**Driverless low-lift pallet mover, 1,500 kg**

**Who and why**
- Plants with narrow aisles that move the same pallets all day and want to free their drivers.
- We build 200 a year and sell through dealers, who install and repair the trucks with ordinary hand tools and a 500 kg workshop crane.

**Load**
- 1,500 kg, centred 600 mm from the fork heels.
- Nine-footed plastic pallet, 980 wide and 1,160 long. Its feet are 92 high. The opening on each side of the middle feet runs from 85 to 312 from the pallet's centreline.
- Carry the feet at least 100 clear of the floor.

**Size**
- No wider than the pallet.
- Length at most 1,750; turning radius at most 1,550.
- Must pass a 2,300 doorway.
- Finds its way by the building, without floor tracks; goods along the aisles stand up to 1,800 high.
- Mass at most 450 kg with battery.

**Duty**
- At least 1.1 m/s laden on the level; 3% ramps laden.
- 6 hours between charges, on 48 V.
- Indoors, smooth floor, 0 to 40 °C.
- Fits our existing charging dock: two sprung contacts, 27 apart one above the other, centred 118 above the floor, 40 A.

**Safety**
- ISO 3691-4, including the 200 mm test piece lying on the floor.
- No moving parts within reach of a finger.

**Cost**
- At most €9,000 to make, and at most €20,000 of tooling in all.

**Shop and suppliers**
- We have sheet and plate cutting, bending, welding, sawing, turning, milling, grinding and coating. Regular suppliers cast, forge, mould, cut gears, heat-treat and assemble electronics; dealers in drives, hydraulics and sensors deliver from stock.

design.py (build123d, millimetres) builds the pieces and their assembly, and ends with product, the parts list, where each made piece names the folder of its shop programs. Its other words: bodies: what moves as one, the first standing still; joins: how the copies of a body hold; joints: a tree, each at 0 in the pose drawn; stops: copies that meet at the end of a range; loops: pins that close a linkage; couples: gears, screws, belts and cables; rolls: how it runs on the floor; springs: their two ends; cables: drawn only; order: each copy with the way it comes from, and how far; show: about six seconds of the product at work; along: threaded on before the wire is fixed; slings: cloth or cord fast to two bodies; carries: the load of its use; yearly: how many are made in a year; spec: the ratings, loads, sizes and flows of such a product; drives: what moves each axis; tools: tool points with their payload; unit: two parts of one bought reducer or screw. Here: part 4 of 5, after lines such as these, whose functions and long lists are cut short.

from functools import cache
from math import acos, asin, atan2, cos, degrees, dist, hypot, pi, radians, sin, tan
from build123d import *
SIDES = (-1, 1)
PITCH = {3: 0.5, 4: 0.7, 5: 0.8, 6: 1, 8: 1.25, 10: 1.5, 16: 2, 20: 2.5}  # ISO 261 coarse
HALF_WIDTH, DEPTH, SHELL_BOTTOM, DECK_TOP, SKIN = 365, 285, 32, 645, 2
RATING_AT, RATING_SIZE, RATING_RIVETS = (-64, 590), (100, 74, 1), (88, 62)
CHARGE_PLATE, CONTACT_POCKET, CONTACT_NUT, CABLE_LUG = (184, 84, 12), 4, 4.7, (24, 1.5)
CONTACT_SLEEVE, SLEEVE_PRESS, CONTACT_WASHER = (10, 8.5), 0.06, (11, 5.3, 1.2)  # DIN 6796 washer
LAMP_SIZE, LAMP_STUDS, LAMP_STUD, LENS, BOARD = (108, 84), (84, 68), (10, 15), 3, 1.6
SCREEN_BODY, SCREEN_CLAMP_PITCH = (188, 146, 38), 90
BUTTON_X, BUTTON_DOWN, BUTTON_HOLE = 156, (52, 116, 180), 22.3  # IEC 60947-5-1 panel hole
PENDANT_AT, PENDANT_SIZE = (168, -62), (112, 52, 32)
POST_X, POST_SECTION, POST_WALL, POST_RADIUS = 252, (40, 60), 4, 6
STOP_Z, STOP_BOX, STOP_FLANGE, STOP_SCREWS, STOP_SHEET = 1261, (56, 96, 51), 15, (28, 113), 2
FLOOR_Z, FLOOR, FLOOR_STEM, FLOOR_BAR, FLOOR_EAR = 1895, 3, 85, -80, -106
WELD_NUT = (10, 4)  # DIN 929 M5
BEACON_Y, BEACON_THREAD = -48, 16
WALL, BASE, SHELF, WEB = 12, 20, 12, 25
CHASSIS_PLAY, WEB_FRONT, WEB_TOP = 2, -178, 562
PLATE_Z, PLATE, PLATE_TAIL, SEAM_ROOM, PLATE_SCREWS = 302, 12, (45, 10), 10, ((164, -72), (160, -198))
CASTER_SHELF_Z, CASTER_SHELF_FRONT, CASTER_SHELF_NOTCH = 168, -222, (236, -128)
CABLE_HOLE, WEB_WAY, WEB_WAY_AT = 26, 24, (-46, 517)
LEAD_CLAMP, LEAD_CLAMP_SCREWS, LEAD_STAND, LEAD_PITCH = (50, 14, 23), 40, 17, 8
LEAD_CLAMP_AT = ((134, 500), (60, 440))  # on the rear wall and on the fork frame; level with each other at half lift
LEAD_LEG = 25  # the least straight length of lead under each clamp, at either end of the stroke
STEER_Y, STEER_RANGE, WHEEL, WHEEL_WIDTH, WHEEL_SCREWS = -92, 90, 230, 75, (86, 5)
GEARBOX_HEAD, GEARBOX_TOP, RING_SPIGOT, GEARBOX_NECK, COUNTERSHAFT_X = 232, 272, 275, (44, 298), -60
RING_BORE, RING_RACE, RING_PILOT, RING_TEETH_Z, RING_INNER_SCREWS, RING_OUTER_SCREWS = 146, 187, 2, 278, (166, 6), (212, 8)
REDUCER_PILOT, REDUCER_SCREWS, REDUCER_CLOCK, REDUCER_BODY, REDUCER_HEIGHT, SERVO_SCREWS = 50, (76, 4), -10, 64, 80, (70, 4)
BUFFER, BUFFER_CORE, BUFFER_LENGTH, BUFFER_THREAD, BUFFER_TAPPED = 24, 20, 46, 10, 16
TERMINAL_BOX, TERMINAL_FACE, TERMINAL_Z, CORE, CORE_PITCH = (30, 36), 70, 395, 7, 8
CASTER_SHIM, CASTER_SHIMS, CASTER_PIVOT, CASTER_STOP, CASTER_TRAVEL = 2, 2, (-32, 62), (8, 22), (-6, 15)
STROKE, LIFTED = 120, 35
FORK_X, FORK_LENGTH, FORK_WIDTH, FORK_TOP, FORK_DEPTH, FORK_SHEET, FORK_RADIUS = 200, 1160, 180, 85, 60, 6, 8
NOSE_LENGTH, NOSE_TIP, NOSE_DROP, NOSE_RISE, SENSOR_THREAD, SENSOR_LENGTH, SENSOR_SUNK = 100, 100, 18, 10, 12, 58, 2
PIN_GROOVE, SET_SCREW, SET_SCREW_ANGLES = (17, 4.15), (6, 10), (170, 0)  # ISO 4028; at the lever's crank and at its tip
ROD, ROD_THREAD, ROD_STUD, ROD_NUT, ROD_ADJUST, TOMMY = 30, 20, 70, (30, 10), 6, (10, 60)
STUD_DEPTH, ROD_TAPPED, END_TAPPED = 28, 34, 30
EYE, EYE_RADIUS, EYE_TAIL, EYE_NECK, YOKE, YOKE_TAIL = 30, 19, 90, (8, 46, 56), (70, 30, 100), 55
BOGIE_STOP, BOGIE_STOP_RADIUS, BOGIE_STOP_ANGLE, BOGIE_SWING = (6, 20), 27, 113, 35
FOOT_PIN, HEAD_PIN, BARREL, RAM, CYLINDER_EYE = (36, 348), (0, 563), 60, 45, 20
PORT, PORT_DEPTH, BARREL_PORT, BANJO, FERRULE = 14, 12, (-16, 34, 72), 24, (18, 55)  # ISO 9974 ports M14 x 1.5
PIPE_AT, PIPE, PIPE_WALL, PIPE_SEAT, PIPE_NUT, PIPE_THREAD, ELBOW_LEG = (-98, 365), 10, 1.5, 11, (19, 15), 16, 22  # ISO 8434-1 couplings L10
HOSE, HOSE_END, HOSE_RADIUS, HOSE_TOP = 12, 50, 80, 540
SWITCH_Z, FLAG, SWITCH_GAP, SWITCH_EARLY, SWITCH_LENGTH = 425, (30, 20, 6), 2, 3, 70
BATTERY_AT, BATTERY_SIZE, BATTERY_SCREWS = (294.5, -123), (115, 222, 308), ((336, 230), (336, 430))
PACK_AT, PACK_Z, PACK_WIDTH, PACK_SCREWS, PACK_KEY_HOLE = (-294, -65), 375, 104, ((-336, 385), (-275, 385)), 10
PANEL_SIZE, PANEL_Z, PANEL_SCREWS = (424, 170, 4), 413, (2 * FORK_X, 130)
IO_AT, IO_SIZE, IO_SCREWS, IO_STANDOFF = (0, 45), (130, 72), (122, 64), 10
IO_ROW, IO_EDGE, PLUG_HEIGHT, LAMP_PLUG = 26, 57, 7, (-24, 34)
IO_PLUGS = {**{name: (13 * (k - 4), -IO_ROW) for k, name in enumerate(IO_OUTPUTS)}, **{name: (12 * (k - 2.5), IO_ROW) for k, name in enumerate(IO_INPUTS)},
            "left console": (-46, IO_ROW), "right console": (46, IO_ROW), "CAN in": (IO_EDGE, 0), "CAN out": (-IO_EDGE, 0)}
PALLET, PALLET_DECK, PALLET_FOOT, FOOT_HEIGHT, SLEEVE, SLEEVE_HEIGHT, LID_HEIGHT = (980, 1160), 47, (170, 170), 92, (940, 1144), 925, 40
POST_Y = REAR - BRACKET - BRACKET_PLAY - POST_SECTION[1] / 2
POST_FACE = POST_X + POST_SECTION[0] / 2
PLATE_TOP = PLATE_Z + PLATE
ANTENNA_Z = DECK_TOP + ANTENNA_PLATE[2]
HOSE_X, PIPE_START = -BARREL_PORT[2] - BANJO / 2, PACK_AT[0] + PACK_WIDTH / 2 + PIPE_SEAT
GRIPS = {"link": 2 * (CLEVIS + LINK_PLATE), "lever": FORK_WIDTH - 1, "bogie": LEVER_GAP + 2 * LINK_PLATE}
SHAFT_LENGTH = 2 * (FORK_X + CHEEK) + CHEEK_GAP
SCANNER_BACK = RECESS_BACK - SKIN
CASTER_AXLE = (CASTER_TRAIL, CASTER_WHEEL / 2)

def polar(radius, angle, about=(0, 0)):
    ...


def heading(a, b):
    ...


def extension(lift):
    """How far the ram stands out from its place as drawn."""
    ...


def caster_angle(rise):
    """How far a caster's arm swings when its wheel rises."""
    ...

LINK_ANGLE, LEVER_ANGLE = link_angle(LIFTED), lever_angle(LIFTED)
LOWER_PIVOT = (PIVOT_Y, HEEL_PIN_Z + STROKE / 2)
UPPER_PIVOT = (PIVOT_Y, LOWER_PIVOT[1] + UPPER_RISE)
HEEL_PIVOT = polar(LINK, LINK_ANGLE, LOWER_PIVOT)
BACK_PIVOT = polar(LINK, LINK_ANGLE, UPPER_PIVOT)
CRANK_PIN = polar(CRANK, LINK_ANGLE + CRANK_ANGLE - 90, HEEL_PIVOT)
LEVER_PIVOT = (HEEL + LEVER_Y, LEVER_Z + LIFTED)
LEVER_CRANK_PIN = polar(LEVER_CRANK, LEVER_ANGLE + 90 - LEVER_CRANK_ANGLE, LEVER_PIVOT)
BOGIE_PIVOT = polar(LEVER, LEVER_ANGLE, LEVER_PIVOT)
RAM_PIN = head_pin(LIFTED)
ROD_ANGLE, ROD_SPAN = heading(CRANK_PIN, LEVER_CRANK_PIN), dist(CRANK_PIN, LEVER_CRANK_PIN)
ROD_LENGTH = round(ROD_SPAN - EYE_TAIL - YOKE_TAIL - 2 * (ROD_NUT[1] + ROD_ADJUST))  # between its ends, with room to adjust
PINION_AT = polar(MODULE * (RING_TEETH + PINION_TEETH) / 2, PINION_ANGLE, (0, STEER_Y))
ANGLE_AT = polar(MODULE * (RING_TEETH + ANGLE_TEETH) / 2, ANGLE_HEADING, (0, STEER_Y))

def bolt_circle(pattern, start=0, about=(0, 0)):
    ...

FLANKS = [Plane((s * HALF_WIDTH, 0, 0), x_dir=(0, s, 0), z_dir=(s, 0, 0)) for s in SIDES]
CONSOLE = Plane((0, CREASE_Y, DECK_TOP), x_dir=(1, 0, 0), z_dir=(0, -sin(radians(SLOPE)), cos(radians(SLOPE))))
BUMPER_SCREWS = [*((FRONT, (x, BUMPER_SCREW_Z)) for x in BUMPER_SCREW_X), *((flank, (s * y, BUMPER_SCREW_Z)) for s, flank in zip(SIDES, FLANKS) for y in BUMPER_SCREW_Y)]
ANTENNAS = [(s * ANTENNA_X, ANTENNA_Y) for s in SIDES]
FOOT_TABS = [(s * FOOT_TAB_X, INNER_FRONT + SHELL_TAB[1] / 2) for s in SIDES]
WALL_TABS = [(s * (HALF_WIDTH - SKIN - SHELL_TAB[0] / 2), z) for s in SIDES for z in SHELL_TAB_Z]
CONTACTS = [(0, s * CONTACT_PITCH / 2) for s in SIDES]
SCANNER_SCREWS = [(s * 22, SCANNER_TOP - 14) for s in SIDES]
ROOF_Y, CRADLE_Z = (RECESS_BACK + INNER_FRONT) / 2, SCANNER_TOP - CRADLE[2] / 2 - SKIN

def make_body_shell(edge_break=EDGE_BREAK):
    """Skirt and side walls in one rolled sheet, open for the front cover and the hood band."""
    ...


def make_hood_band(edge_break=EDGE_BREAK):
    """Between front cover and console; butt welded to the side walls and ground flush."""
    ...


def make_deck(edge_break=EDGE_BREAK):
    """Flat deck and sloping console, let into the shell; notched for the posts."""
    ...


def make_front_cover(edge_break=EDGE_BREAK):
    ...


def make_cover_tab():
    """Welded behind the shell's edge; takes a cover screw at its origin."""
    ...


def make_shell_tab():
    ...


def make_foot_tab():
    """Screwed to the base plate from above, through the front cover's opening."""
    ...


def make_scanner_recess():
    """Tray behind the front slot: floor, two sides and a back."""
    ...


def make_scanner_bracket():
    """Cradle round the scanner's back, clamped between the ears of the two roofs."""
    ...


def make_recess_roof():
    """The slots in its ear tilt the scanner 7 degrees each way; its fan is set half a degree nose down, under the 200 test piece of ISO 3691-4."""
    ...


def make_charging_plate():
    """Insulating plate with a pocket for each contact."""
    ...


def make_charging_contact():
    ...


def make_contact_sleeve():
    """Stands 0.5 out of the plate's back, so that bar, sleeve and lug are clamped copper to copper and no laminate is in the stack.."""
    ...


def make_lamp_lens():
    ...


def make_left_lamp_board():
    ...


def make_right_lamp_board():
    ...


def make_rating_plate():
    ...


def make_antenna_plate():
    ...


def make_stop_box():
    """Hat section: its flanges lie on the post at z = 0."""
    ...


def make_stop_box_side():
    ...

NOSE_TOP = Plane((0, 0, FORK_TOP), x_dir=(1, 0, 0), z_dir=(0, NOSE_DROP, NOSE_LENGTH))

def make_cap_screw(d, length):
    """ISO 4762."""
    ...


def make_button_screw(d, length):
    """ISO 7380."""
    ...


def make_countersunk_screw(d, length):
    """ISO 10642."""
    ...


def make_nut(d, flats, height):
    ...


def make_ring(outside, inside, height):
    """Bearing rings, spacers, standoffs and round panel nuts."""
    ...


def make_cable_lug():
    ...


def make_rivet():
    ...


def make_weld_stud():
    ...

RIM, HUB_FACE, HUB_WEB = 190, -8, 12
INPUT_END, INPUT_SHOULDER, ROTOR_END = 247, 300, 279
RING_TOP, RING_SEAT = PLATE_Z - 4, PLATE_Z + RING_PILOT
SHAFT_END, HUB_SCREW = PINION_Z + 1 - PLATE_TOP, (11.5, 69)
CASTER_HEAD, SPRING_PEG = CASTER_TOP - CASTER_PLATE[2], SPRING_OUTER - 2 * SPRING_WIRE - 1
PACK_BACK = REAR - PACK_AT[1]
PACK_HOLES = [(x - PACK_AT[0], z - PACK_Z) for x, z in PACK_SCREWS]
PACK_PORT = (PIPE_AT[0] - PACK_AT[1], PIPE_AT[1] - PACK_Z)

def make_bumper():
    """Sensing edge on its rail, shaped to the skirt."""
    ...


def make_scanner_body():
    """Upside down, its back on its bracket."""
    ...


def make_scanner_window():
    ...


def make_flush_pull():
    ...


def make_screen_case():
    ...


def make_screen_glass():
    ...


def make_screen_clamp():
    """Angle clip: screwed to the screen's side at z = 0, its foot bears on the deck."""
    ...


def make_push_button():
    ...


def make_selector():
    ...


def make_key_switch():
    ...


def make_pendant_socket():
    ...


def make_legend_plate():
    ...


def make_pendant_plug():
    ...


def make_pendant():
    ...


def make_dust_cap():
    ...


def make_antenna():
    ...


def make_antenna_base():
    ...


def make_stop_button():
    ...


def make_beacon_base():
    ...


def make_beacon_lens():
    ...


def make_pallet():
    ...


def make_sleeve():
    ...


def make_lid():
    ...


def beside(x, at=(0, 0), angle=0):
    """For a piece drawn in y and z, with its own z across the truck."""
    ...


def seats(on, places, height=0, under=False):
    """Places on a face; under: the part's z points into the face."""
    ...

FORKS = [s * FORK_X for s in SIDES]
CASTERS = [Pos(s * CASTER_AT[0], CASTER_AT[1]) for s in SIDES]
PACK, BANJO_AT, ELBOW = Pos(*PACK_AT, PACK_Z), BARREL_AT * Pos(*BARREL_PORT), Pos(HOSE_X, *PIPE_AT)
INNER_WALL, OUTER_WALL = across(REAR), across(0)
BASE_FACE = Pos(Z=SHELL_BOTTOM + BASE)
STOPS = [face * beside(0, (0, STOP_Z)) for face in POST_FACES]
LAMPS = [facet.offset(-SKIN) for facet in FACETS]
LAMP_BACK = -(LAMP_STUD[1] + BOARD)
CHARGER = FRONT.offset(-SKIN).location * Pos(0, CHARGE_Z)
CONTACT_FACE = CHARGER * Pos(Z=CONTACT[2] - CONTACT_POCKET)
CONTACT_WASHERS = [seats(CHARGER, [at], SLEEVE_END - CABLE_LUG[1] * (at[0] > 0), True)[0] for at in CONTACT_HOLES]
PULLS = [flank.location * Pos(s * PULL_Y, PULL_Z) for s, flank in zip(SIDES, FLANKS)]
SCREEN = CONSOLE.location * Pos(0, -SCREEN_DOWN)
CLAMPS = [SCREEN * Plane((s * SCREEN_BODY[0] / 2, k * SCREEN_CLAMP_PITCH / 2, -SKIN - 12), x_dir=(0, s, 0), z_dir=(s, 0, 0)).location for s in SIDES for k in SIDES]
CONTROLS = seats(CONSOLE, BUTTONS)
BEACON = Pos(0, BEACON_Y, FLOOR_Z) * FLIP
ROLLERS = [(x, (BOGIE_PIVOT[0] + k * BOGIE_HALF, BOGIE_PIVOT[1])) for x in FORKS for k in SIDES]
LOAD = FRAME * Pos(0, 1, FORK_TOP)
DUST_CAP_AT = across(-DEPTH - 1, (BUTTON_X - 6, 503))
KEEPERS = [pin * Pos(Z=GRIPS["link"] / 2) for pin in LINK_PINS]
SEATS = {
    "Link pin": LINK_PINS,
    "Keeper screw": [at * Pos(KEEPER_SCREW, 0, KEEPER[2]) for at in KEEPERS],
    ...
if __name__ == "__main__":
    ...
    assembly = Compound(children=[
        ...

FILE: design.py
        *[at * make_cap_screw(5, 20) for at in SEATS["Lidar screw"]],  # Lidar screw
        BEACON * make_beacon_base(),  # Beacon base-1
        BEACON * make_beacon_lens(),  # Beacon lens-1
        Pos(0, BEACON_Y, FLOOR_Z + FLOOR) * make_nut(BEACON_THREAD, 19, 5),  # Beacon nut-1
        *[at * make_stop_box() for at in STOPS],  # Stop box
        *[at * beside(s * (STOP_BOX[0] - STOP_SHEET) / 2) * make_stop_box_side() for at in STOPS for s in SIDES],  # Stop box side
        *[at * Pos(Z=STOP_BOX[2]) * make_ring(54, BUTTON_HOLE, 1) for at in STOPS],  # Stop disc
        *[at * Pos(Z=STOP_BOX[2]) * make_stop_button() for at in STOPS],  # Stop button
        *[at * make_ring(29, 22, 6) for at in SEATS["Stop nut"]],  # Stop nut
        *[at * make_button_screw(4, 8) for at in SEATS["Stop box screw"]],  # Stop box screw

        make_body_shell(),  # Body shell-1
        make_hood_band(),  # Hood band-1
        make_deck(),  # Deck-1
        *[at * make_shell_tab() for at in seats(INNER_WALL, WALL_TABS)],  # Shell tab
        *[at * make_foot_tab() for at in seats(BASE_FACE, FOOT_TABS)],  # Foot tab
        *[at * make_button_screw(6, 20) for at in SEATS["Shell screw"]],  # Shell screw
        *[at * make_button_screw(6, 16) for at in SEATS["Skirt screw"]],  # Skirt screw
        *[at * make_cover_tab() for at in SEATS["Cover tab"]],  # Cover tab
        make_scanner_recess(),  # Scanner recess-1
        *[Pos(0, ROOF_Y) * Rot(Z=90 - 90 * s) * make_recess_roof() for s in SIDES],  # Recess roof
        make_scanner_body(),  # Obstacle scanner-1
        Pos(0, SCANNER_BACK - 30) * make_scanner_window(),  # Scanner window-1
        make_scanner_bracket(),  # Scanner bracket-1
        *[at * make_button_screw(4, 6) for at in SEATS["Bracket screw"]],  # Bracket screw
        *[at * make_button_screw(3, 8) for at in SEATS["Scanner screw"]],  # Scanner screw
        make_bumper(),  # Bumper-1
        *[at * make_button_screw(5, 10) for at in SEATS["Bumper screw"]],  # Bumper screw
        CHARGER * make_charging_plate(),  # Charging plate-1
        *[at * make_charging_contact() for at in seats(CONTACT_FACE, CONTACTS)],  # Charging contact
        *[at * make_countersunk_screw(5, 25) for at in SEATS["Contact screw"]],  # Contact screw
        *[at * make_contact_sleeve() for at in SEATS["Contact sleeve"]],  # Contact sleeve
        *[at * make_ring(*CONTACT_WASHER) for at in CONTACT_WASHERS],  # Contact washer
        *[at * make_nut(5, 8, CONTACT_NUT) for at in SEATS["Contact nut"]],  # Contact nut
        *[at * make_cable_lug() for at in SEATS["Cable lug"]],  # Cable lug
        *[at * make_button_screw(4, 20) for at in SEATS["Charging screw"]],  # Charging screw
        *[at * make_nut(4, 7, 3.2) for at in SEATS["Charging nut"]],  # Charging nut
        *[at * make_weld_stud() for at in SEATS["Lamp stud"]],  # Lamp stud
        *[at * make_lamp_lens() for at in SEATS["Lamp lens"]],  # Lamp lens
        LAMPS[0].location * Pos(Z=LAMP_BACK) * make_left_lamp_board(),  # Left lamp board-1
        LAMPS[1].location * Pos(Z=LAMP_BACK) * make_right_lamp_board(),  # Right lamp board-1
        *[at * make_cap_screw(3, 8) for at in SEATS["Lamp screw"]],  # Lamp screw
        FLANKS[1].location * Pos(*RATING_AT) * make_rating_plate(),  # Rating plate-1
        *[at * make_rivet() for at in SEATS["Rating rivet"]],  # Rating rivet
        SCREEN * make_screen_case(),  # Screen case-1
        SCREEN * make_screen_glass(),  # Screen glass-1
        *[at * make_screen_clamp() for at in CLAMPS],  # Screen clamp
        *[at * make_cap_screw(4, 12) for at in SEATS["Clamp screw"]],  # Clamp screw
        *[at * make_legend_plate() for at in CONTROLS],  # Legend plate
        CONTROLS[0] * make_push_button(),  # Start button-1
        CONTROLS[1] * make_selector(),  # Mode selector-1
        CONTROLS[2] * make_key_switch(),  # Key switch-1
        *[at * make_push_button() for at in CONTROLS[3:5]],  # Black button

        CONTROLS[5] * make_pendant_socket(),  # Pendant socket-1
        *[at * make_ring(29, 22, 6) for at in SEATS["Control nut"]],  # Control nut
        CONTROLS[5] * make_pendant_plug(),  # Pendant plug-1
        Pos(*PENDANT_AT, DECK_TOP) * make_pendant(),  # Pendant-1
        DUST_CAP_AT * make_dust_cap(),  # Dust cap-1
        Pos(Z=DECK_TOP) * make_antenna_plate(),  # Antenna plate-1
        *[Pos(*at, ANTENNA_Z) * make_antenna_base() for at in ANTENNAS],  # Antenna base
        *[Pos(*at, ANTENNA_Z) * make_antenna() for at in ANTENNAS],  # Antenna
        *[at * make_nut(6, 10, 3) for at in SEATS["Antenna nut"]],  # Antenna nut
        make_front_cover(),  # Front cover-1
        *[at * make_flush_pull() for at in PULLS],  # Flush pull
        *[at * make_button_screw(4, 8) for at in SEATS["Pull screw"]],  # Pull screw
        *[at * make_nut(4, 7, 3.2) for at in SEATS["Pull nut"]],  # Pull nut
        *[at * make_button_screw(5, 10) for at in SEATS["Cover screw"]],  # Cover screw

        LOAD * make_pallet(),  # Pallet-1
        LOAD * Pos(0, PALLET[1] / 2, PALLET_DECK - 15) * make_sleeve(),  # Sleeve-1
        LOAD * Pos(0, PALLET[1] / 2, PALLET_DECK - 15 + SLEEVE_HEIGHT) * make_lid(),  # Lid-1
    ])


def copies(name, *numbers):
    """Copies of a piece by number; without numbers, all of its seats."""
    return [f"{name}-{n}" for n in numbers or range(1, len(SEATS[name]) + 1)]


def first(name, count):
    return copies(name, *range(1, count + 1))


def one(*names):
    return [f"{name}-1" for name in names]


def thread(d, start, end, male=False, pitch=None):
    return {"male": male, "d": d, "pitch": pitch or PITCH[d], "from": list(start), "to": list(end)}


def tapped(d, places, start, end, on=Plane.XY, **how):
    return [thread(d, on.from_local_coords((*at, start)), on.from_local_coords((*at, end)), **how) for at in places]


def shank(d, start, end, pitch):
    return tapped(d, [(0, 0)], start, end, male=True, pitch=pitch)


def made(material, finish, *names):
    return {name: {"folder": name.lower().replace(" ", "_"), "material": material, "finish": finish} for name in names}


def bought(what, finish, grams, material="steel", threads=None):
    return {"bought": what, "finish": finish, "material": material, "grams": grams, **({"threads": threads} if threads else {})}


def standard(what, *names, finish="zinc steel"):
    return {name: {"bought": what, "finish": finish} for name in names}


def screws(size, *names, **how):
    return standard(f"{size}, thread lock", *names, **how)


ORANGE, DARK, BLACK = "#e03a22 paint", "#262626 paint", "black plastic"
S235, S355, DC01 = "mild steel S235", "structural steel S355", "steel DC01"
GEARBOX = "spur and bevel gearbox 28:1 for a 230 wheel, oil filled, for a fixed motor on its steering axis, taper rollers and lip seals, 1120 kg"
TRACTION = "servo motor 48 V 1570 W 5 N m 3000 rpm with two-channel safety encoder and 8 N m spring brake, 24 V 20 W, with release screws and release switch"
ANGLE_SENSOR = "two-channel absolute multiturn safety encoder 24 V, PL d, with measuring gear m2 z20"
PLANETARY = "planetary reducer 64 mm 35:1, 44 N m, 70 N m peak, 16 shaft in preloaded taper rollers, 3500 N radial"
STEERING = "servo motor 48 V 400 W 1.27 N m 3000 rpm with absolute encoder"
SLEWING = "four-point slewing bearing 146 x 250, sealed, toothed m2 z123"
CYLINDER = "hydraulic cylinder, single acting, 45 bore, 120 stroke, 160 bar, with bushed eyes and a burst valve in its port"
POWER_PACK = ("hydraulic power pack 48 V 800 W, 3 litres a minute, 13 MPa relief valve, 12 MPa pressure switch, check valve, "
              "24 V lowering solenoid with hand knob and flow control, start contactor, 1.2 l tank")
# The casters drain static from the chassis to the floor, through their screws, races and treads
CASTER = "sprung swivel caster 90 x 37 antistatic polyurethane to ISO 22883, ball races, 250 kg, trailing arm with 21 travel at 25 N/mm"
DRIVE_WHEEL, LOAD_ROLLER = "polyurethane drive wheel 230 x 75", "polyurethane load roller 84 x 80"
SCANNER, NAVIGATOR = "safety laser scanner 24 V 4 W, 270 degrees, switched fields", "navigation lidar 24 V 10 W, 360 degrees"
TOUCHSCREEN, LAMP, AERIAL = "touchscreen 8 inch 24 V 6 W", "amber LED beacon 50 mm 24 V 2 W", "dual-band Wi-Fi antenna on SMA bulkhead"
M22 = shank(22, 1, -14, 1)
ROD_END = ROD_LENGTH / 2

PIECES = {
    **made(S355, ORANGE, "Rear wall", "Base plate", "Web", "Drive shelf", "Caster shelf", "Foot lug"),
    **made(S355, DARK, "Back plate", "Cheek", "Cap plate", "Upper lug", "Head lug", "Switch flag", "Fork", "Fork stiffener", "Fork nose", "Nose cap"),
    **made(S235, DARK, "Conduit"),
    **made(S355, DARK, "Link plate", "Heel tube", "Upper link", "Link spacer", "Pivot tube", "Lever arm"),
    **made(S235, ORANGE, "Post bracket", "Post", "Nut bar", "Shell tab", "Foot tab", "Cover tab"),
    **made(DC01, ORANGE, "Body shell", "Hood band", "Deck", "Front cover", "Scanner recess", "Recess roof", "Canopy floor", "Canopy band", "Canopy top", "Scanner seat", "Stop box", "Stop box side"),
    **made(DC01, ORANGE, "Pinion guard", "Encoder guard"),
    **made(DC01, DARK, "Scanner bracket", "Side guard", "Side cover", "Curtain strip"),
    **made("fabric", "black fabric", "Curtain"),
    **made(S235, "zinc steel", "Pipe"),
    **made(S355, "zinc steel", "Drive plate", "Bogie plate", "Rod eye", "Rod yoke", "Keeper", "Pinion washer"),
    **made("steel C45", "zinc steel", "Push rod", "Roller axle", "Roller spacer"),
    **made("alloy steel 42CrMo4", "blackened steel", "Link pin", "Cross shaft", "Lever pin", "Bogie pin", "Steering pinion"),
    **made(S235, "zinc steel", "Electrical plate", "Caster shim"),
    **made("phenolic laminate", "#6e3524 plastic", "Charging plate"),
    **made("copper", "copper", "Charging contact", "Contact sleeve"),
    **made("acrylic", "clear red", "Lamp lens"),
    **made("aluminium 5052-H32", "aluminium", "Rating plate", "Antenna plate"),
    **made("FR4", "red", "Left lamp board", "Right lamp board"),
    **made("FR4", "green", "IO board"),
    "Gearbox case": bought(GEARBOX, "grey paint", 15500, "cast iron", tapped(8, bolt_circle(RING_OUTER_SCREWS, 22.5), GEARBOX_TOP, GEARBOX_TOP - 18)),
    "Gearbox pinion": bought(GEARBOX, "steel", 180),
    "Gearbox countershaft": bought(GEARBOX, "steel", 930),
    "Gearbox output": bought(GEARBOX, "steel", 3100, threads=tapped(10, bolt_circle(WHEEL_SCREWS), HUB_FACE, -23.5)),
    "Drive hub": bought(DRIVE_WHEEL, "black paint", 5000, "cast iron"),
    "Drive tyre": bought(DRIVE_WHEEL, "#a8281e plastic", 1200, "polyurethane"),
    "Slewing outer ring": bought(SLEWING, "steel", 3500),
    "Slewing inner ring": bought(SLEWING, "steel", 2100, threads=tapped(8, bolt_circle(RING_INNER_SCREWS), RING_SEAT, RING_SEAT - 18)),
    "Traction stator": bought(TRACTION, "black paint", 6500),
    "Traction rotor": bought(TRACTION, "steel", 3000, threads=tapped(5, [(0, 0)], ROTOR_END, ROTOR_END + 16)),
    "Traction brake": bought(TRACTION, "zinc steel", 1700),
    "Traction encoder": bought(TRACTION, BLACK, 120, "plastic"),
    "Reducer case": bought(PLANETARY, "aluminium", 1100, threads=tapped(5, bolt_circle(SERVO_SCREWS, 45), REDUCER_HEIGHT, REDUCER_HEIGHT - 12)),
    "Reducer output": bought(PLANETARY, "steel", 420, threads=tapped(5, [(0, 0)], SHAFT_END, SHAFT_END + 15)),
    "Reducer input": bought(PLANETARY, "steel", 120, threads=tapped(4, [HUB_SCREW], -0.75, -12, Plane.XZ)),
    "Steering stator": bought(STEERING, "black paint", 900),
    "Steering rotor": bought(STEERING, "steel", 420),
    "Steering encoder": bought(STEERING, BLACK, 80, "plastic"),
    "Angle encoder": bought(ANGLE_SENSOR, "aluminium", 220, "aluminium"),
    "Angle gear": bought(ANGLE_SENSOR, "steel", 150),
    "Steering buffer": bought(f"rubber-sleeved stop post {BUFFER} x {BUFFER_LENGTH}, steel core {BUFFER_CORE} tapped M{BUFFER_THREAD}", "black rubber", 110,
                              threads=tapped(BUFFER_THREAD, [(0, 0)], 0, -BUFFER_TAPPED)),
    "Caster plate": bought(CASTER, "zinc steel", 750),
    "Caster fork": bought(CASTER, "zinc steel", 1000),
    "Caster arm": bought(CASTER, "zinc steel", 380),
    "Caster spring": bought(CASTER, "blackened steel", 80, "spring steel"),
    "Caster wheel": bought(CASTER, "#a8281e plastic", 650, "polyurethane"),
    "Roller core": bought(LOAD_ROLLER, "steel", 880),
    "Roller tyre": bought(LOAD_ROLLER, "#a8281e plastic", 260, "polyurethane"),
    **standard("BEARING 6204", "Bearing inner ring", "Bearing outer ring", finish="steel"),
    **{name: bought(f"wrapped bush ISO 3547 {size}, steel with PTFE lining, 60 MPa swinging", "tin", grams) for name, size, grams in (
        ("Bush", "20 x 23 x 30", 23), ("Yoke bush", "20 x 23 x 20", 15), ("Pivot bush", "20 x 23 x 11.5 flanged", 12), ("Flanged bush", "20 x 23 x 21.5 flanged", 19), ("Shaft bush", "35 x 39 x 16 flanged", 36))},
    "Pin screw": bought("set screw with dog point ISO 4028 M6 x 10, thread lock", "blackened steel", 1.5, threads=shank(SET_SCREW[0], SET_SCREW[1], 2.75, 1)),
    "Shaft pin": bought("spring pin ISO 8752 12 x 50", "blackened steel", 28, "spring steel"),
    "Stop pin": bought("spring pin ISO 8752 6 x 20", "blackened steel", 2.8, "spring steel"),
    "Cylinder barrel": bought(CYLINDER, "black paint", 1900, threads=tapped(PORT, [BARREL_PORT[:2]], BARREL_PORT[2], BARREL_PORT[2] - PORT_DEPTH, pitch=1.5)),
    "Cylinder ram": bought(CYLINDER, "chrome", 2300),
    "Pump block": bought(POWER_PACK, "aluminium", 2900, "aluminium", tapped(10, PACK_HOLES, -PACK_BACK, 18 - PACK_BACK, Plane.XZ)
                         + tapped(PORT, [PACK_PORT], PACK_WIDTH / 2, PACK_WIDTH / 2 - PORT_DEPTH, Plane.YZ, pitch=1.5)),
    "Pump motor": bought(POWER_PACK, "black paint", 4200),
    "Oil tank": bought(POWER_PACK, "white plastic", 1300, "HDPE"),
    "Hose banjo": bought("banjo 14 with sealing edges, crimped on DN6 hose", "zinc steel", 110),
    "Banjo bolt": bought("banjo bolt M14 x 1.5", "zinc steel", 50, threads=shank(PORT, -BANJO + 4, 2 - PORT_DEPTH - BANJO, 1.5)),
    "Hose end": bought("swivel nut M16 x 1.5 with 24 degree cone, crimped on DN6 hose", "zinc steel", 75, threads=tapped(PIPE_THREAD, [(0, 0)], 0, 10, pitch=1.5)),
    "Pipe coupling": bought("male stud coupling ISO 8434-1 L10, M14 x 1.5, with nut and cutting ring", "zinc steel", 50, threads=shank(PORT, 0, 2 - PORT_DEPTH, 1.5)),
    "Pipe elbow": bought("union elbow ISO 8434-1 L10 with one nut and cutting ring", "zinc steel", 85, threads=shank(PIPE_THREAD, 9, ELBOW_LEG, 1.5)),
    "Proximity switch": bought("inductive switch M12 24 V, 4 mm range", "chrome", 35, "brass", shank(SENSOR_THREAD, 0, SWITCH_LENGTH - 8, 1)),
    "Light sensor": bought("photoelectric sensor M12 24 V", "chrome", 25, "brass", shank(SENSOR_THREAD, 0, SENSOR_LENGTH - 8, 1)),
    "Pallet camera": bought("depth camera USB 5 V 3 W", "aluminium", 90, "aluminium"),
    "Battery": bought("lithium-ion battery 48 V 40 Ah, 150 A peak, with protection, thermistor, charge-enable contact and CAN", "#2b4f8f paint", 17000,
                      threads=tapped(8, [(x - BATTERY_AT[0], z - CASTER_SHELF_Z - SHELF) for x, z in BATTERY_SCREWS], -BATTERY_SIZE[1] / 2, 16 - BATTERY_SIZE[1] / 2, Plane.XZ)),
    "Battery plug": bought("keyed two-pole battery plug 120 A", "grey plastic", 70, "plastic"),
    "Traction drive": bought("servo drive 48 V 40 A, 100 A peak, 24 V logic supply, CAN, safe torque off", "black paint", 900, "aluminium"),
    "Steering drive": bought("servo drive 48 V 12 A, 30 A peak, 24 V logic supply, CAN, safe torque off", "black paint", 350, "aluminium"),
    "Computer": bought("fanless industrial computer 24 V 25 W with CAN, Ethernet and Wi-Fi", "aluminium", 1200, "aluminium"),
    "Speaker": bought("voice annunciator 24 V 5 W", BLACK, 120, "plastic"),
    "Safety relay": bought("configurable two-channel safety relay 24 V with edge, scanner and encoder inputs, speed and angle monitor, field outputs, two-pole safe outputs 2 A and CAN", "yellow plastic", 250, "plastic"),
    "Main contactor": bought("two-pole contactor 48 V 100 A with mirror contact, coil 24 V 6 W", BLACK, 400, "plastic"),
    "Charge contactor": bought("two-pole contactor 48 V 100 A with mirror contact, coil 24 V 6 W", BLACK, 400, "plastic"),
    "Dock monitor": bought("DC voltage monitoring relay 10 to 80 V with fused sense leads, supply 24 V", "grey plastic", 70, "plastic"),
    "Precharge unit": bought("precharge module 48 V: two-pole relay with 22 ohm resistor, coil 24 V", "aluminium", 90, "aluminium"),
    "Fuse holder": bought("holder with main fuse 80 A, charge fuse 50 A and control fuse 10 A", "grey plastic", 110, "plastic"),
    "Branch fuse holder": bought("holder with pump fuse 30 A and steering fuse 15 A", "grey plastic", 70, "plastic"),
    "Converter": bought("DC converter 48 V to 24 V 200 W with an on/off input", "aluminium", 350, "aluminium"),
    "Fan": bought("fan 80 x 25, 24 V 2 W", BLACK, 85, "plastic"),
    **{f"{name} grommet": bought(f"nylon snap bush for a {hole} mm hole", BLACK, 1, "PA6") for name, hole in
       (("Post", 12), ("Panel", CABLE_HOLE), ("Skirt", 8), ("Plate", CABLE_HOLE), ("Web", WEB_WAY), ("Canopy", CABLE_HOLE))},
    "Lead clamp": bought("four-way cable clamp with rubber inserts", "aluminium", 30, "aluminium"),
    "Cable lug": bought("tinned cable lug 10 mm2, M5", "tin", 6, "copper"),
    "Contact washer": bought("conical spring washer DIN 6796 M5", "zinc steel", 0.7, "spring steel"),  # drawn pressed flat
    "Weld nut": bought("weld nut DIN 929 M5", "steel", 1.7, threads=tapped(5, [(0, 0)], 0, WELD_NUT[1])),
    "Fan guard": bought("finger guard 80 x 80", BLACK, 10, "plastic"),
    "Lidar base": bought(NAVIGATOR, "aluminium", 600, "aluminium"),
    "Lidar window": bought(NAVIGATOR, "#e8103c plastic", 180, "PC"),
    "Lidar cap": bought(NAVIGATOR, "#4a1420 plastic", 20, "PC"),
    "Beacon base": bought(LAMP, "grey plastic", 50, "PC", shank(BEACON_THREAD, 0, -10, 1)),
    "Beacon lens": bought(LAMP, "#ffa018 plastic", 40, "PC"),
    "Beacon nut": bought("panel nut M16 x 1", BLACK, 1, "plastic", tapped(BEACON_THREAD, [(0, 0)], 0, 5, pitch=1)),
    "Stop button": bought("emergency stop button 40 mm, two break contacts", "#d0202c plastic", 70, "plastic", M22),
    "Stop disc": bought("emergency stop backing disc", "yellow plastic", 3, "plastic"),
    **{name: bought("panel nut M22 x 1", BLACK, 3, "plastic", tapped(22, [(0, 0)], 0, 6, pitch=1)) for name in ("Stop nut", "Control nut")},
    "Obstacle scanner": bought(SCANNER, "#2878b8 paint", 200, "aluminium", tapped(3, SCANNER_SCREWS, -SCANNER_BACK, 6 - SCANNER_BACK, Plane.XZ)),
    "Scanner window": bought(SCANNER, BLACK, 50, "PC"),
    "Bumper": bought("rubber safety edge 34 x 22 on a tapped rail, shaped to order", "#2c2a2a rubber", 1100, "aluminium", [t for face, at in BUMPER_SCREWS for t in tapped(5, [at], 0, 10, face)]),
    "Lamp stud": bought("tapped weld stud 10 x 15 M3", "steel", 7, threads=tapped(3, [(0, 0)], LAMP_STUD[1], 2)),
    "Screen case": bought(TOUCHSCREEN, BLACK, 750, "plastic", [t for s in SIDES for t in tapped(4, [(k * SCREEN_CLAMP_PITCH / 2, -SKIN - 12) for k in SIDES], s * SCREEN_BODY[0] / 2, s * (SCREEN_BODY[0] / 2 - 11), Plane.YZ)]),
    "Screen glass": bought(TOUCHSCREEN, "#6e6c68 plastic", 100, "glass"),
    "Screen clamp": bought("panel clip for a touchscreen", "zinc steel", 8),
    "Legend plate": bought("legend plate for 22 mm controls", "aluminium", 3, "aluminium"),
    "Start button": bought("lit push button 22 mm, white LED 24 V", "white plastic", 40, "plastic", M22),
    "Mode selector": bought("selector switch 22 mm", BLACK, 40, "plastic", M22),
    "Key switch": bought("key switch 22 mm with key, two contacts", "#3a3836 plastic", 60, "plastic", M22),
    "Black button": bought("push button 22 mm", BLACK, 35, "plastic", M22),
    "Pendant socket": bought("keyed panel socket 22 mm, 12 poles", "chrome", 35, "brass", M22),
    "Pendant plug": bought("keyed plug, 12 poles", BLACK, 40, "plastic"),
    "Pendant": bought("hand control pendant with enabling switch", BLACK, 180, "plastic"),
    "Dust cap": bought("socket dust cap on a cord", BLACK, 4, "plastic"),
    "Antenna base": bought(AERIAL, "chrome", 8, "brass", shank(6, 0, -12, 0.75)),
    "Antenna": bought(AERIAL, BLACK, 20, "plastic"),
    "Flush pull": bought("flush pull 122 x 32", "stainless steel", 60, "stainless steel"),
    "Pallet": {**bought("nine-footed plastic pallet 980 x 1160", "#22211f plastic", 8000, "HDPE"), "prop": True},
    "Sleeve": {**bought("pallet sleeve 940 x 1144 x 925", "#8e8c90 plastic", 9000, "PP"), "prop": True},
    "Lid": {**bought("sleeve lid", "#2a2a2a plastic", 6000, "HDPE"), "prop": True},
    **screws("ISO4762 M10x25", "Wheel screw", "Pack screw", "Plate screw", "Buffer screw"),
    **screws("ISO4762 M8x30", "Outer ring screw"),
    **screws("ISO4762 M8x25", "Inner ring screw", "Battery screw"),
    **screws("ISO4762 M8x20", "Caster screw"),
    **screws("ISO4762 M8x16", "Post screw", finish="blackened steel"),
    **screws("ISO4762 M6x16", "Motor screw", "Panel screw"),
    **screws("ISO4762 M5x16", "Pinion screw", "Reducer screw", "Servo screw"),
    **screws("ISO4762 M5x20", "Lidar screw"),
    **screws("ISO4762 M5x12", "Wall unit screw"),
    **screws("ISO4762 M4x35", "Fan screw"),
    **screws("ISO4762 M4x30", "Lead clamp screw"),
    **screws("ISO4762 M4x12", "Hub screw", "Camera screw", "Encoder screw"),
    **standard("ISO4762 M4x12, nylon patch lock", "Clamp screw"),  # liquid thread lock would craze the screen's case
    **screws("ISO4762 M4x8", "Unit screw"),
    **screws("ISO4762 M3x8", "Lamp screw", "Board screw"),
    **screws("ISO7380 M6x16", "Skirt screw"),
    **screws("ISO7380 M6x12", "Keeper screw"),
    **screws("ISO7380 M6x20", "Shell screw"),
    **screws("ISO7380 M5x10", "Bumper screw", "Cover screw", finish="blackened steel"),
    **screws("ISO7380 M5x12", "Guard screw", finish="blackened steel"),
    **screws("ISO7380 M4x12", "Curtain screw", finish="blackened steel"),
    **screws("ISO7380 M4x6", "Bracket screw", finish="blackened steel"),
    **screws("ISO7380 M4x20", "Charging screw", finish="blackened steel"),
    **screws("ISO7380 M4x8", "Pull screw", "Stop box screw", "Tray screw", finish="blackened steel"),
    **screws("ISO7380 M3x8", "Scanner screw"),
    **screws("ISO10642 M6x20", "Axle screw"),
    **screws("ISO10642 M5x45", "Rotor screw"),
    **standard("ISO10642 M5x25, brass", "Contact screw", finish="brass"),
    **standard("ISO4026 M20x70", "Rod stud"),
    **standard("ISO4026 M20x70, left hand", "Left-hand stud"),
    **standard("ISO4035 M20", "Rod nut"),
    **standard("ISO4035 M20, left hand", "Left-hand nut"),
    **standard("ISO4035 M12x1", "Switch nut", "Sensor nut"),
    **standard("ISO4035 M6x0.75", "Antenna nut"),
    **standard("ISO4032 M5, brass", "Contact nut", finish="brass"),
    **standard("ISO4032 M4", "Charging nut", "Pull nut"),
    **standard("STANDOFF M3x10", "Board standoff"),
    **standard("RIVET 3x3", "Rating rivet", finish="aluminium"),
}
PIECES["Push rod"]["threads"] = [t for s in SIDES for t in tapped(ROD_THREAD, [(0, 0)], s * ROD_END, s * (ROD_END - ROD_TAPPED))]
for name, tail in (("Rod eye", EYE_TAIL), ("Rod yoke", YOKE_TAIL)):
    PIECES[name]["threads"] = tapped(ROD_THREAD, [(0, 0)], tail, tail - END_TAPPED, Plane.YZ)

# Copies by side: n is 1 at -x and 2 at +x
HANDS = {1: "left", 2: "right"}


def two(name, n):
    return copies(name, 2 * n - 1, 2 * n)


def four(name, n):
    return two(name, 2 * n - 1) + two(name, 2 * n)


def pinned(*numbers):
    """Link pins with their keepers and screws."""
    return copies("Link pin", *numbers) + copies("Keeper", *numbers) + copies("Keeper screw", *numbers)


BODIES = {
    "chassis": one("Rear wall"),
    "steering head": one("Gearbox case", "Slewing outer ring") + copies("Outer ring screw"),
    "drive wheel": one("Gearbox output", "Drive hub", "Drive tyre") + copies("Wheel screw"),
    "countershaft": one("Gearbox countershaft"),
    "traction rotor": one("Traction rotor", "Gearbox pinion", "Rotor screw"),
    "steering pinion": one("Steering pinion", "Reducer output", "Pinion washer", "Pinion screw"),
    "steering rotor": one("Steering rotor", "Reducer input", "Hub screw"),
    "angle gear": one("Angle gear"),
    "barrel": one("Cylinder barrel", "Hose banjo", "Banjo bolt"),
    "ram": one("Cylinder ram"),
    "lower links": one("Cross shaft") + first("Link plate", 4) + first("Heel tube", 2) + copies("Shaft pin") + pinned(1, 2, 7, 8),
    "fork frame": one("Back plate", "Cap plate", "Switch flag", "Pallet camera") + first("Cheek", 4) + first("Fork stiffener", 4) + four("Pivot bush", 3) + copies("Shaft bush") + pinned(10)
    + [c for name in ("Upper lug", "Head lug", "Fork", "Fork nose", "Nose cap", "Conduit", "Lever pin", "Camera screw") for c in first(name, 2)]
    + copies("Light sensor") + copies("Sensor nut") + two("Pin screw", 3) + copies("Lead clamp", 2) + two("Lead clamp screw", 2)
    + first("Side cover", 2) + copies("Guard screw")[8:] + one("Curtain") + copies("Curtain strip", 2) + copies("Curtain screw")[6:]
    + one("Pallet", "Sleeve", "Lid"),  # the load only rests on the forks, and stays on the floor below 7 mm of lift
}
for n, hand in HANDS.items():
    BODIES |= {
        f"{hand} upper link": two("Upper link", n) + copies("Link spacer", n) + pinned(n + 2, n + 4),
        f"{hand} rod": [f"{name}-{n}" for name in ("Push rod", "Rod eye", "Rod yoke", "Rod nut", "Left-hand nut", "Rod stud", "Left-hand stud", "Bush")] + two("Yoke bush", n),
        f"{hand} lever": two("Lever arm", n) + copies("Pivot tube", n) + two("Flanged bush", n) + two("Stop pin", n) + copies("Bogie pin", n, n + 2) + copies("Pin screw", n, n + 2),
        f"{hand} bogie": two("Bogie plate", n) + two("Pivot bush", n + 6) + two("Roller axle", n) + four("Roller spacer", n) + four("Axle screw", n) + four("Bearing inner ring", n),
        f"{hand} caster fork": copies("Caster fork", n) + two("Caster spring", n),
        f"{hand} caster arm": copies("Caster arm", n),
        f"{hand} caster wheel": copies("Caster wheel", n),
    }
BODIES |= {f"roller {k}": copies("Roller core", k) + copies("Roller tyre", k) + two("Bearing outer ring", k) for k in range(1, 5)}


def joined(how, piece, others):
    return [[piece, other, how] for other in others]


def each(how, these, those):
    return [[a, b, how] for a, b in zip(these, those, strict=True)]


# MIG fillets on chassis, forks, links and posts, dressed flush where a pallet slides; TIG on the sheet work, ground flush outside; weld nuts by projection, lamp studs by capacitor discharge
JOINS = [
    *joined("weld", "Rear wall-1", one("Base plate", "Drive shelf") + [c for name in ("Web", "Caster shelf", "Foot lug", "Post bracket") for c in first(name, 2)]),
    *joined("weld", "Drive shelf-1", first("Web", 2) + first("Foot lug", 2)),
    *each("weld", first("Web", 2), first("Caster shelf", 2)),
    *joined("weld", "Back plate-1", one("Cap plate") + first("Cheek", 4) + first("Upper lug", 2) + first("Head lug", 2) + first("Fork", 2) + first("Fork stiffener", 4)),
    *each("weld", first("Fork stiffener", 4), copies("Fork", 1, 1, 2, 2)),
    *each("weld", first("Conduit", 2), first("Fork", 2)),
    *joined("weld", "Scanner seat-1", copies("Weld nut")),
    *joined("weld", "Cap plate-1", first("Cheek", 4) + first("Head lug", 2)),
    ["Switch flag-1", "Cheek-2", "weld"],
    *each("weld", first("Fork", 2) * 2 + first("Fork nose", 2), first("Fork nose", 2) + first("Nose cap", 2) * 2),
    *(j for n in HANDS for hub, plate in (("Heel tube", "Link plate"), ("Link spacer", "Upper link"), ("Pivot tube", "Lever arm"), ("Stop box", "Stop box side"))
      for j in joined("weld", f"{hub}-{n}", two(plate, n))),
    *each("weld", first("Post", 2), first("Nut bar", 2)),
    *joined("weld", "Canopy floor-1", first("Post", 2) + one("Canopy band", "Scanner seat", "Canopy top")),
    ["Canopy band-1", "Canopy top-1", "weld"],
    *joined("weld", "Body shell-1", one("Hood band", "Deck", "Scanner recess") + first("Shell tab", 4) + first("Foot tab", 2) + copies("Cover tab")[1:] + copies("Lamp stud")),
    *joined("weld", "Hood band-1", one("Deck", "Cover tab")),
    *joined("glue", "Body shell-1", copies("Lamp lens")),  # clear silicone
    *joined("weld", "Scanner recess-1", first("Recess roof", 2)),
    *each("press", copies("Pivot bush"), copies("Web", 1, 1, 2, 2) * 2 + copies("Upper lug", 1, 1, 2, 2) + copies("Bogie plate")),
    *each("press", copies("Bush") + copies("Yoke bush"), first("Rod eye", 2) + copies("Rod yoke", 1, 1, 2, 2)),
    *each("press", copies("Flanged bush") + copies("Shaft bush"), copies("Pivot tube", 1, 1, 2, 2) + first("Cheek", 4)),
    *each("press", copies("Shaft pin") * 2, first("Heel tube", 2) + one("Cross shaft") * 2),
    *each("glue", copies("Rod stud") + copies("Left-hand stud"), first("Push rod", 2) * 2),  # thread lock
    *each("press", copies("Stop pin"), first("Lever arm", 4)),
    *each("press", first("Bearing outer ring", 8), copies("Roller core", 1, 1, 2, 2, 3, 3, 4, 4)),
    *joined("press", "Electrical plate-1", first("Board standoff", 4)),
    *joined("press", "Charging plate-1", copies("Contact sleeve")),
    *joined("crimp", "Pipe-1", one("Pipe coupling", "Pipe elbow")),  # by their cutting rings
    *each("snap", copies("Post grommet") + one("Panel grommet", "Skirt grommet"), first("Post", 2) + one("Electrical plate", "Body shell")),
    *each("snap", copies("Plate grommet") + copies("Web grommet") + copies("Canopy grommet"), one("Rear wall") * 3 + first("Web", 2) + one("Canopy floor") * 2),
    ["Reducer input-1", "Steering rotor-1", "clamp"],
    ["Pendant plug-1", "Pendant socket-1", "press"],  # a push fit with a locking ring
    ["Battery plug-1", "Battery-1", "press"],  # held by its sprung contacts
    ["Pendant-1", "Deck-1", "rests"],  # tethered by its cord
    *each("rests", one("Pallet") * 2, first("Fork", 2)),
    ["Sleeve-1", "Pallet-1", "rests"],
    ["Lid-1", "Sleeve-1", "rests"],
]

X, Y, Z = (1, 0, 0), (0, 1, 0), (0, 0, 1)
LEFT, AHEAD, DOWN = (-1, 0, 0), (0, -1, 0), (0, 0, -1)
BOGIE_RANGE = [BOGIE_STOP_ANGLE - 90 + LEVER_ANGLE + s * BOGIE_SWING for s in SIDES]
CASTER_RANGE = [caster_angle(rise) for rise in CASTER_TRAVEL]
RAM_WAY = (0, *polar(1, heading(FOOT_PIN, RAM_PIN)))


def hinge(name, on, moves, at, axis=X, **more):
    return {"name": name, "type": "hinge", "on": on, "moves": moves, "at": at, "axis": axis, **more}


JOINTS = [
    # the steering's range is the controller's; the lug meets its buffers 3 degrees further each way
    hinge("steer", "chassis", "steering head", (0, STEER_Y, PLATE_Z - 15), Z, range=[-STEER_RANGE, STEER_RANGE]),
    hinge("drive", "steering head", "drive wheel", (0, STEER_Y, WHEEL / 2)),
    hinge("countershaft", "steering head", "countershaft", (COUNTERSHAFT_X, STEER_Y, 215), Z),
    hinge("traction rotor", "steering head", "traction rotor", (0, STEER_Y, GEARBOX_NECK[1] - 10), Z),
    hinge("steering pinion", "chassis", "steering pinion", (*PINION_AT, PLATE_TOP), Z),
    hinge("steering rotor", "chassis", "steering rotor", (*PINION_AT, PLATE_TOP + REDUCER_HEIGHT), Z),
    hinge("angle gear", "chassis", "angle gear", (*ANGLE_AT, PLATE_TOP), Z),
    hinge("cylinder foot", "chassis", "barrel", (0, *FOOT_PIN)),
    {"name": "lift", "type": "slide", "on": "barrel", "moves": "ram", "at": (0, *RAM_PIN), "axis": RAM_WAY, "range": [extension(0), extension(STROKE)]},
    hinge("lower links", "chassis", "lower links", (FORKS[0], *LOWER_PIVOT)),
    hinge("heel", "lower links", "fork frame", (FORKS[0], *HEEL_PIVOT)),
]
LOOPS = [{"between": ["ram", "fork frame"], "at": (0, *RAM_PIN), "axis": X}]
for n, hand in HANDS.items():
    x, caster = FORKS[n - 1], CASTERS[n - 1].position
    JOINTS += [
        hinge(f"{hand} upper link", "chassis", f"{hand} upper link", (x, *UPPER_PIVOT)),
        hinge(f"{hand} rod", "lower links", f"{hand} rod", (x, *CRANK_PIN)),
        hinge(f"{hand} lever", "fork frame", f"{hand} lever", (x, *LEVER_PIVOT)),
        hinge(f"{hand} bogie", f"{hand} lever", f"{hand} bogie", (x, *BOGIE_PIVOT), range=BOGIE_RANGE),
        *(hinge(f"roller {k}", f"{hand} bogie", f"roller {k}", (x, *ROLLERS[k - 1][1])) for k in (2 * n - 1, 2 * n)),
        hinge(f"{hand} caster swivel", "chassis", f"{hand} caster fork", (caster.X, caster.Y, CASTER_HEAD - 8), Z),
        hinge(f"{hand} caster arm", f"{hand} caster fork", f"{hand} caster arm", tuple(caster + (0, *CASTER_PIVOT)), range=CASTER_RANGE),
        hinge(f"{hand} caster wheel", f"{hand} caster arm", f"{hand} caster wheel", tuple(caster + (0, *CASTER_AXLE))),
    ]
    LOOPS += [{"between": [f"{hand} upper link", "fork frame"], "at": (x, *BACK_PIVOT), "axis": X}, {"between": [f"{hand} rod", f"{hand} lever"], "at": (x, *LEVER_CRANK_PIN), "axis": X}]


def put(names, way, travel=60):
    return {"put": [names] if isinstance(names, str) else names, "from": [round(v, 4) for v in way], "travel": travel}


def driven(name, *numbers, travel=40):
    """Steps that put parts in along their own z, those of one direction together."""
    ways = {}
    for n in numbers or range(1, len(SEATS[name]) + 1):
        ways.setdefault(tuple(round(v, 4) + 0 for v in SEATS[name][n - 1].z_axis.direction), []).append(f"{name}-{n}")
    return [put(names, way, travel) for way, names in ways.items()]


def pin_up(*numbers, travel=70):
    """Link pins from outboard; each keeper comes the same way, slides into its slot and is screwed down."""
    keepers = [{"put": [f"Keeper-{n}"], "path": [[round(v, 3) for v in axis.direction * length] for axis, length in ((KEEPERS[n - 1].x_axis, 5), (KEEPERS[n - 1].z_axis, travel))]} for n in numbers]
    return [*driven("Link pin", *numbers, travel=travel), *keepers, *driven("Keeper screw", *numbers, travel=travel)]


def group(name, start, *steps):
    return {"group": name, "steps": [{"put": [start] if isinstance(start, str) else start}, *steps]}


def roller_steps(k):
    return group(f"roller {k}", copies("Roller core", k) + copies("Roller tyre", k),
                 *(put(copies("Bearing inner ring", b) + copies("Bearing outer ring", b), way, 20) for b, way in ((2 * k - 1, LEFT), (2 * k, X))),
                 put(f"Roller axle-{k}", X, 100), *driven("Roller spacer", 2 * k - 1, 2 * k))


def linkage_steps(n):
    """One fork's link, rod, lever and bogie, built aside."""
    a, b, along = 2 * n - 1, 2 * n, (0, *polar(1, ROD_ANGLE))
    back = [-v for v in along]
    return [
        roller_steps(a), roller_steps(b),
        group(f"bogie {n}", f"Bogie plate-{a}", put([f"@roller {a}"], X), put([f"@roller {b}"], X), *driven("Bogie plate", b), *driven("Axle screw", *range(4 * n - 3, 4 * n + 1)),
              *driven("Pivot bush", a + 12, b + 12)),
        group(f"link {n}", f"Heel tube-{n}", put(f"Link plate-{a}", LEFT), put(f"Link plate-{b}", X)),
        group(f"lever {n}", f"Pivot tube-{n}", put(f"Lever arm-{a}", LEFT), put(f"Lever arm-{b}", X), *driven("Flanged bush", a, b)),
        group(f"eye {n}", f"Rod eye-{n}", *driven("Bush", n)),
        group(f"yoke {n}", f"Rod yoke-{n}", *driven("Yoke bush", a, b)),
        group(f"linkage {n}", f"Push rod-{n}", *driven("Left-hand stud", n), *driven("Rod stud", n), put(f"Left-hand nut-{n}", back), put(f"Rod nut-{n}", along), put(f"@eye {n}", back), put(f"@yoke {n}", along),
              put(f"@link {n}", Z, 80), *pin_up(n + 6), put(f"@lever {n}", DOWN, 80), put(f"@bogie {n}", DOWN, 100),
              *driven("Bogie pin", n, n + 2, travel=GRIPS["bogie"] + 8), *driven("Pin screw", n, n + 2), *driven("Stop pin", a, b)),
    ]


OUTWARD = {1: LEFT, 2: X}
UP_CONSOLE = tuple(CONSOLE.z_dir)
# Each weldment is bored and coated after its last weld and before its first bush or fitting; those steps are left out here
ORDER = [
    {"put": ["Rear wall-1"]},
    put(first("Web", 2), AHEAD), put("Drive shelf-1", AHEAD, 290), put(first("Foot lug", 2), Y, 70), put(first("Caster shelf", 2), AHEAD, 230),
    put("Base plate-1", AHEAD), put(first("Post bracket", 2), AHEAD), *driven("Pivot bush", *range(1, 9)),
    *driven("Plate grommet", travel=20), *driven("Web grommet"),
    *driven("Lead clamp", 1), *driven("Lead clamp screw", 1, 2),

    group("drive plate", "Drive plate-1", put(first("Steering buffer", 2), DOWN), *driven("Buffer screw"), put("Encoder guard-1", DOWN), *driven("Tray screw", 3, 4)),
    {"put": ["@drive plate"], "path": [(0, 0, -10), (0, -260, 0)]}, {"put": copies("Plate screw"), "path": [(0, 0, -100), (0, -260, 0)]},
    group("drive unit", one("Gearbox case", "Gearbox countershaft", "Gearbox output"),
          put(one("Drive hub", "Drive tyre"), X, 170), *driven("Wheel screw"),
          put(one("Slewing outer ring", "Slewing inner ring"), Z), *driven("Outer ring screw")),
    put("@drive unit", DOWN, 300), *driven("Inner ring screw"), put("Pinion guard-1", DOWN),
    {"put": copies("Tray screw", 1, 2), "path": [(0, 0, -60), (0, -260, 0)]},
    group("steering gear", one("Reducer case", "Reducer output", "Reducer input"), put("Steering pinion-1", DOWN), put("Pinion washer-1", DOWN), *driven("Pinion screw")),
    put("@steering gear", Z), *driven("Reducer screw"),
    put(one("Steering stator", "Steering rotor", "Steering encoder"), Z), *driven("Servo screw"), *driven("Hub screw"),
    *(step for n in HANDS for step in (
        group(f"caster {n}", [f"Caster {part}-{n}" for part in ("plate", "fork", "arm", "wheel")] + two("Caster spring", n), *(put(shim, Z) for shim in two("Caster shim", n))),
        put(f"@caster {n}", DOWN, 170))),
    *driven("Caster screw", travel=140),
    *driven("Proximity switch", travel=60), *driven("Switch nut", travel=45),
    *(step for n in HANDS for step in (
        group(f"upper link {n}", f"Link spacer-{n}", put(f"Upper link-{2 * n - 1}", LEFT), put(f"Upper link-{2 * n}", X)),
        put(f"@upper link {n}", Y, 150))),
    *pin_up(3, 4),
    group("power pack", one("Pump block", "Pump motor", "Oil tank"), *driven("Pipe coupling"), *driven("Pipe")),
    put("@power pack", LEFT, 200), *driven("Pack screw"), put("Pipe elbow-1", X, 30), *driven("Hose end"),
    group("traction motor", one("Traction stator", "Traction rotor", "Traction brake", "Traction encoder"), put("Gearbox pinion-1", DOWN), *driven("Rotor screw", travel=50)),
    put("@traction motor", Z, 100), *driven("Motor screw"),
    put("Traction drive-1", AHEAD, 20), put("Computer-1", Z, 110), *driven("Wall unit screw"),
    put(one("Angle encoder", "Angle gear"), Z), *driven("Encoder screw"),

    *linkage_steps(1), *linkage_steps(2),
    group("forks", "Back plate-1",
          put(first("Upper lug", 2), AHEAD), put("Cap plate-1", Z), put(first("Head lug", 2), AHEAD), put(first("Cheek", 4), AHEAD), put("Switch flag-1", AHEAD),
          put(first("Fork", 2), Y), put(first("Conduit", 2), DOWN, 70), put(first("Fork stiffener", 4), DOWN), put(first("Fork nose", 2), Y), put(first("Nose cap", 2), NOSE_TOP.z_dir),
          *driven("Pivot bush", 9, 10, 11, 12, travel=14), *driven("Shaft bush", travel=18), *driven("Lead clamp", 2), *driven("Lead clamp screw", 3, 4),
          *driven("Light sensor", travel=20), *driven("Sensor nut", travel=55), put("Pallet camera-1", AHEAD), *driven("Camera screw"),
          put("@linkage 1", DOWN, 220), put("@linkage 2", DOWN, 220), put("Cross shaft-1", X, SHAFT_LENGTH + 40), *driven("Shaft pin", travel=60),
          *driven("Lever pin", travel=FORK_WIDTH + 8), *driven("Pin screw", 5, 6)),
    put(one("Cylinder barrel", "Cylinder ram"), Z), *pin_up(9), *driven("Hose banjo"), *driven("Banjo bolt"),
    put("@forks", Y, 200), *pin_up(1, 2), *pin_up(5, 6, travel=125), *pin_up(10, travel=335),
    *(put(f"Side cover-{n}", OUTWARD[n]) for n in HANDS), *driven("Guard screw", *range(9, 17)), put(first("Side guard", 2), Y, 130), *driven("Guard screw", *range(1, 9)),
    put("Curtain-1", Z), put(first("Curtain strip", 2), Z), *driven("Curtain screw"),

    *(group(f"stop {n}", f"Stop box-{n}", put(two("Stop box side", n), OUTWARD[3 - n]), put(f"Stop disc-{n}", OUTWARD[n]), put(f"Stop button-{n}", OUTWARD[n]), *driven("Stop nut", n)) for n in HANDS),
    *(group(f"post {n}", f"Post-{n}", put(f"Nut bar-{n}", DOWN, 230)) for n in HANDS),
    group("seat", "Scanner seat-1", *driven("Weld nut")),
    group("gantry", "Canopy floor-1", put("@post 1", DOWN), put("@post 2", DOWN), put("@seat", Z), put("Canopy band-1", AHEAD, 270), put("Canopy top-1", Z),
          *driven("Post grommet"), *driven("Canopy grommet"),
          put(one("Lidar base", "Lidar window", "Lidar cap"), Z), *driven("Lidar screw", travel=120), put(one("Beacon base", "Beacon lens"), DOWN),
          {"put": ["Beacon nut-1"], "path": [(0, 0, 12), (150, 0, 0), (0, -80, 0), (0, 0, -120)]},
          *(put(f"@stop {n}", OUTWARD[n]) for n in HANDS), *driven("Stop box screw")),
    put("@gantry", Z, 240), *driven("Post screw"),

    group("electrics", "Electrical plate-1", put(first("Board standoff", 4), Y), put("IO board-1", AHEAD), *driven("Board screw"),
          put(one("Steering drive", "Speaker", "Safety relay", "Main contactor", "Charge contactor", "Fuse holder", "Converter", "Fan"), AHEAD), *driven("Unit screw", *range(1, 15)),
          put("Fan guard-1", AHEAD), *driven("Fan screw"), *driven("Panel grommet")),
    put("@electrics", AHEAD, 120), *driven("Panel screw"), put(one("Branch fuse holder", "Precharge unit"), AHEAD), put("Dock monitor-1", Z), *driven("Unit screw", *range(15, 21)),

    group("recess", "Scanner recess-1", put(first("Recess roof", 2), Z)),
    group("scanner", one("Obstacle scanner", "Scanner window"), put("Scanner bracket-1", Y), *driven("Scanner screw")),
    group("charger", "Charging plate-1", *driven("Contact sleeve"), put(first("Charging contact", 2), AHEAD), *driven("Contact screw"),
          *driven("Cable lug"), *driven("Contact washer"), *driven("Contact nut")),
    group("shell", "Body shell-1", put("Hood band-1", AHEAD), put(first("Shell tab", 4) + first("Foot tab", 2), Y), put(copies("Cover tab"), Y), *driven("Lamp stud"), put("@recess", Y), put("Deck-1", Z),
          put("Rating plate-1", X), *driven("Rating rivet"), put("Bumper-1", AHEAD, 320), *driven("Bumper screw"), *driven("Skirt grommet"),
          put("@charger", Y), *driven("Charging screw"), *driven("Charging nut"),
          *driven("Lamp lens"), *(put(f"{hand.title()} lamp board-1", -LAMPS[n - 1].z_dir, 20) for n, hand in HANDS.items()), *driven("Lamp screw", travel=20),
          put(one("Screen case", "Screen glass"), UP_CONSOLE), *driven("Screen clamp"), *driven("Clamp screw"), *driven("Legend plate"),
          put(one("Start button", "Mode selector", "Key switch", "Pendant socket") + first("Black button", 2), UP_CONSOLE), *driven("Control nut", travel=50),
          put("Antenna plate-1", Z), *(put([f"Antenna base-{n}", f"Antenna-{n}"], Z) for n in HANDS), *driven("Antenna nut")),
    put("@shell", AHEAD, 320), *driven("Shell screw"), {"put": copies("Skirt screw"), "path": [(0, 0, 25), (0, 25, 0), (0, 0, 215), (0, -100, 0)]},
    put("@scanner", AHEAD, 80), *driven("Bracket screw"),
    put("Battery-1", AHEAD, 300), *driven("Battery screw"), put("Battery plug-1", Z, 15),
    group("cover", "Front cover-1", *driven("Flush pull"), *driven("Pull screw"), *driven("Pull nut")),
    put("@cover", AHEAD, 200), *driven("Cover screw"),
    put("Pendant plug-1", UP_CONSOLE), put("Pendant-1", Z), put("Dust cap-1", AHEAD),
    group("load", "Pallet-1", put("Sleeve-1", Z), put("Lid-1", Z)),
    put("@load", Y, FORK_LENGTH + 20),
]


def cable(d, colour, *corners, body="chassis"):
    """Straight runs between corners, with bends of a little over three diameters."""
    points, through = [Vector(*p) for p in corners], []

    def passes(at, way):
        if not through or (at - Vector(*through[-1][1])).length > 1:
            through.append([body, [round(v, 2) for v in at], [round(v, 4) for v in way]])

    ways = [(b - a).normalized() for a, b in zip(points, points[1:])]
    passes(points[0], ways[0])
    for corner, u, v in zip(points[1:], ways, ways[1:]):
        tangent = 3.2 * d * tan(acos(min(u.dot(v), 1)) / 2)
        passes(corner - u * tangent, u)
        passes(corner + v * tangent, v)
    passes(points[-1], ways[-1])
    return {"d": d, "finish": f"{colour} rubber", "through": through}


def looped(fixed, moving):
    """Two clamped runs with a free U between them, which rolls from leg to leg at half the forks' speed and keeps its radius."""
    level = LEAD_CLAMP_AT[1][1] - LEAD_CLAMP[1] / 2 - LEAD_LEG + LIFTED / 2
    near, far = (Vector(*end[1][:2], level) for end in (fixed["through"][-1], moving["through"][0]))
    bottom = (near + far) / 2 - (0, 0, (far - near).length / 2)
    loop = [["chassis", [round(v, 2) for v in at], [round(v, 4) for v in way]] for at, way in ((near, DOWN), (bottom, (far - near).normalized()))]
    return {**fixed, "through": fixed["through"] + loop + moving["through"]}


def motor_core(k):
    """One of the traction motor's three 10 mm2 cores, from its terminal box to the drive."""
    z = TERMINAL_Z + k * CORE_PITCH
    return cable(CORE, "orange", (TERMINAL_FACE, STEER_Y, z), (97, STEER_Y, z), (97, DRIVE_FACE, z))


def hose_loop():
    """A half loop in the plane in which the barrel rocks, so that the hose only bends, and can shorten under pressure."""
    (y, z), ferrule = PIPE_AT, BANJO_AT * Pos(0, FERRULE[1], BANJO / 2)
    down = tuple(-ferrule.y_axis.direction)
    return {"d": HOSE, "finish": "black rubber", "through": [
        ["chassis", (HOSE_X, y, z + ELBOW_LEG - 10 + HOSE_END), Z], ["chassis", (HOSE_X, y, HOSE_TOP - HOSE_RADIUS), Z], ["chassis", (HOSE_X, y + HOSE_RADIUS, HOSE_TOP), Y],
        ["barrel", tuple((ferrule * Pos(0, 17)).position), down], ["barrel", tuple(ferrule.position), down]]}


def on_console(x, down, height):
    return tuple(CONSOLE.from_local_coords((x, -down, height)))


def io_lead(plug, *corners, d=4, out=-214, over=True, colour="grey"):
    """From a plug of the I/O board, first straight out of it."""
    x, z = IO_AT[0] + IO_PLUGS[plug][0], PANEL_Z + IO_AT[1] + IO_PLUGS[plug][1]
    rise = [(x, out, OVER_PANEL)] if over and IO_PLUGS[plug][1] > 0 else []
    return cable(d, colour, (x, WEB_FRONT - IO_STANDOFF - BOARD - PLUG_HEIGHT, z), (x, out, z), *rise, *corners)


def lamp_lead(side, hand):
    lamp, (x, y) = LAMPS[side > 0], LAMP_PLUG
    behind = [tuple(lamp.from_local_coords((side * x, y, LAMP_BACK - depth))) for depth in (PLUG_HEIGHT + 16, PLUG_HEIGHT)]
    return io_lead(f"{hand} lamp", (side * 52, -250, 318), (side * 216, -226, 318), *behind, out=-250)


def button_links(side):
    """From the middle control to those above and below it."""
    x, middle = side * (BUTTON_X + 10.5), BUTTON_DOWN[1]
    return [cable(3, "grey", *(on_console(x + side * out, down, depth) for out, down in ((0, middle), (14, middle), (14, other), (0, other))))
            for other, depth in ((BUTTON_DOWN[0], -36), (BUTTON_DOWN[2], -30))]


def stop_lead(side, *corners):
    """From the safety relay, through the web and up inside the post."""
    inside, outside = side * (POST_X + 2), side * (POST_FACE + 12)
    return cable(5, "yellow", *corners, (side * 176, POST_Y, WEB_WAY_AT[1]), (inside, POST_Y, WEB_WAY_AT[1]), (inside, POST_Y, STOP_Z - 30),
                 (outside + side * 3, POST_Y, STOP_Z - 30), (outside + side * 3, POST_Y, STOP_Z - 10.5))
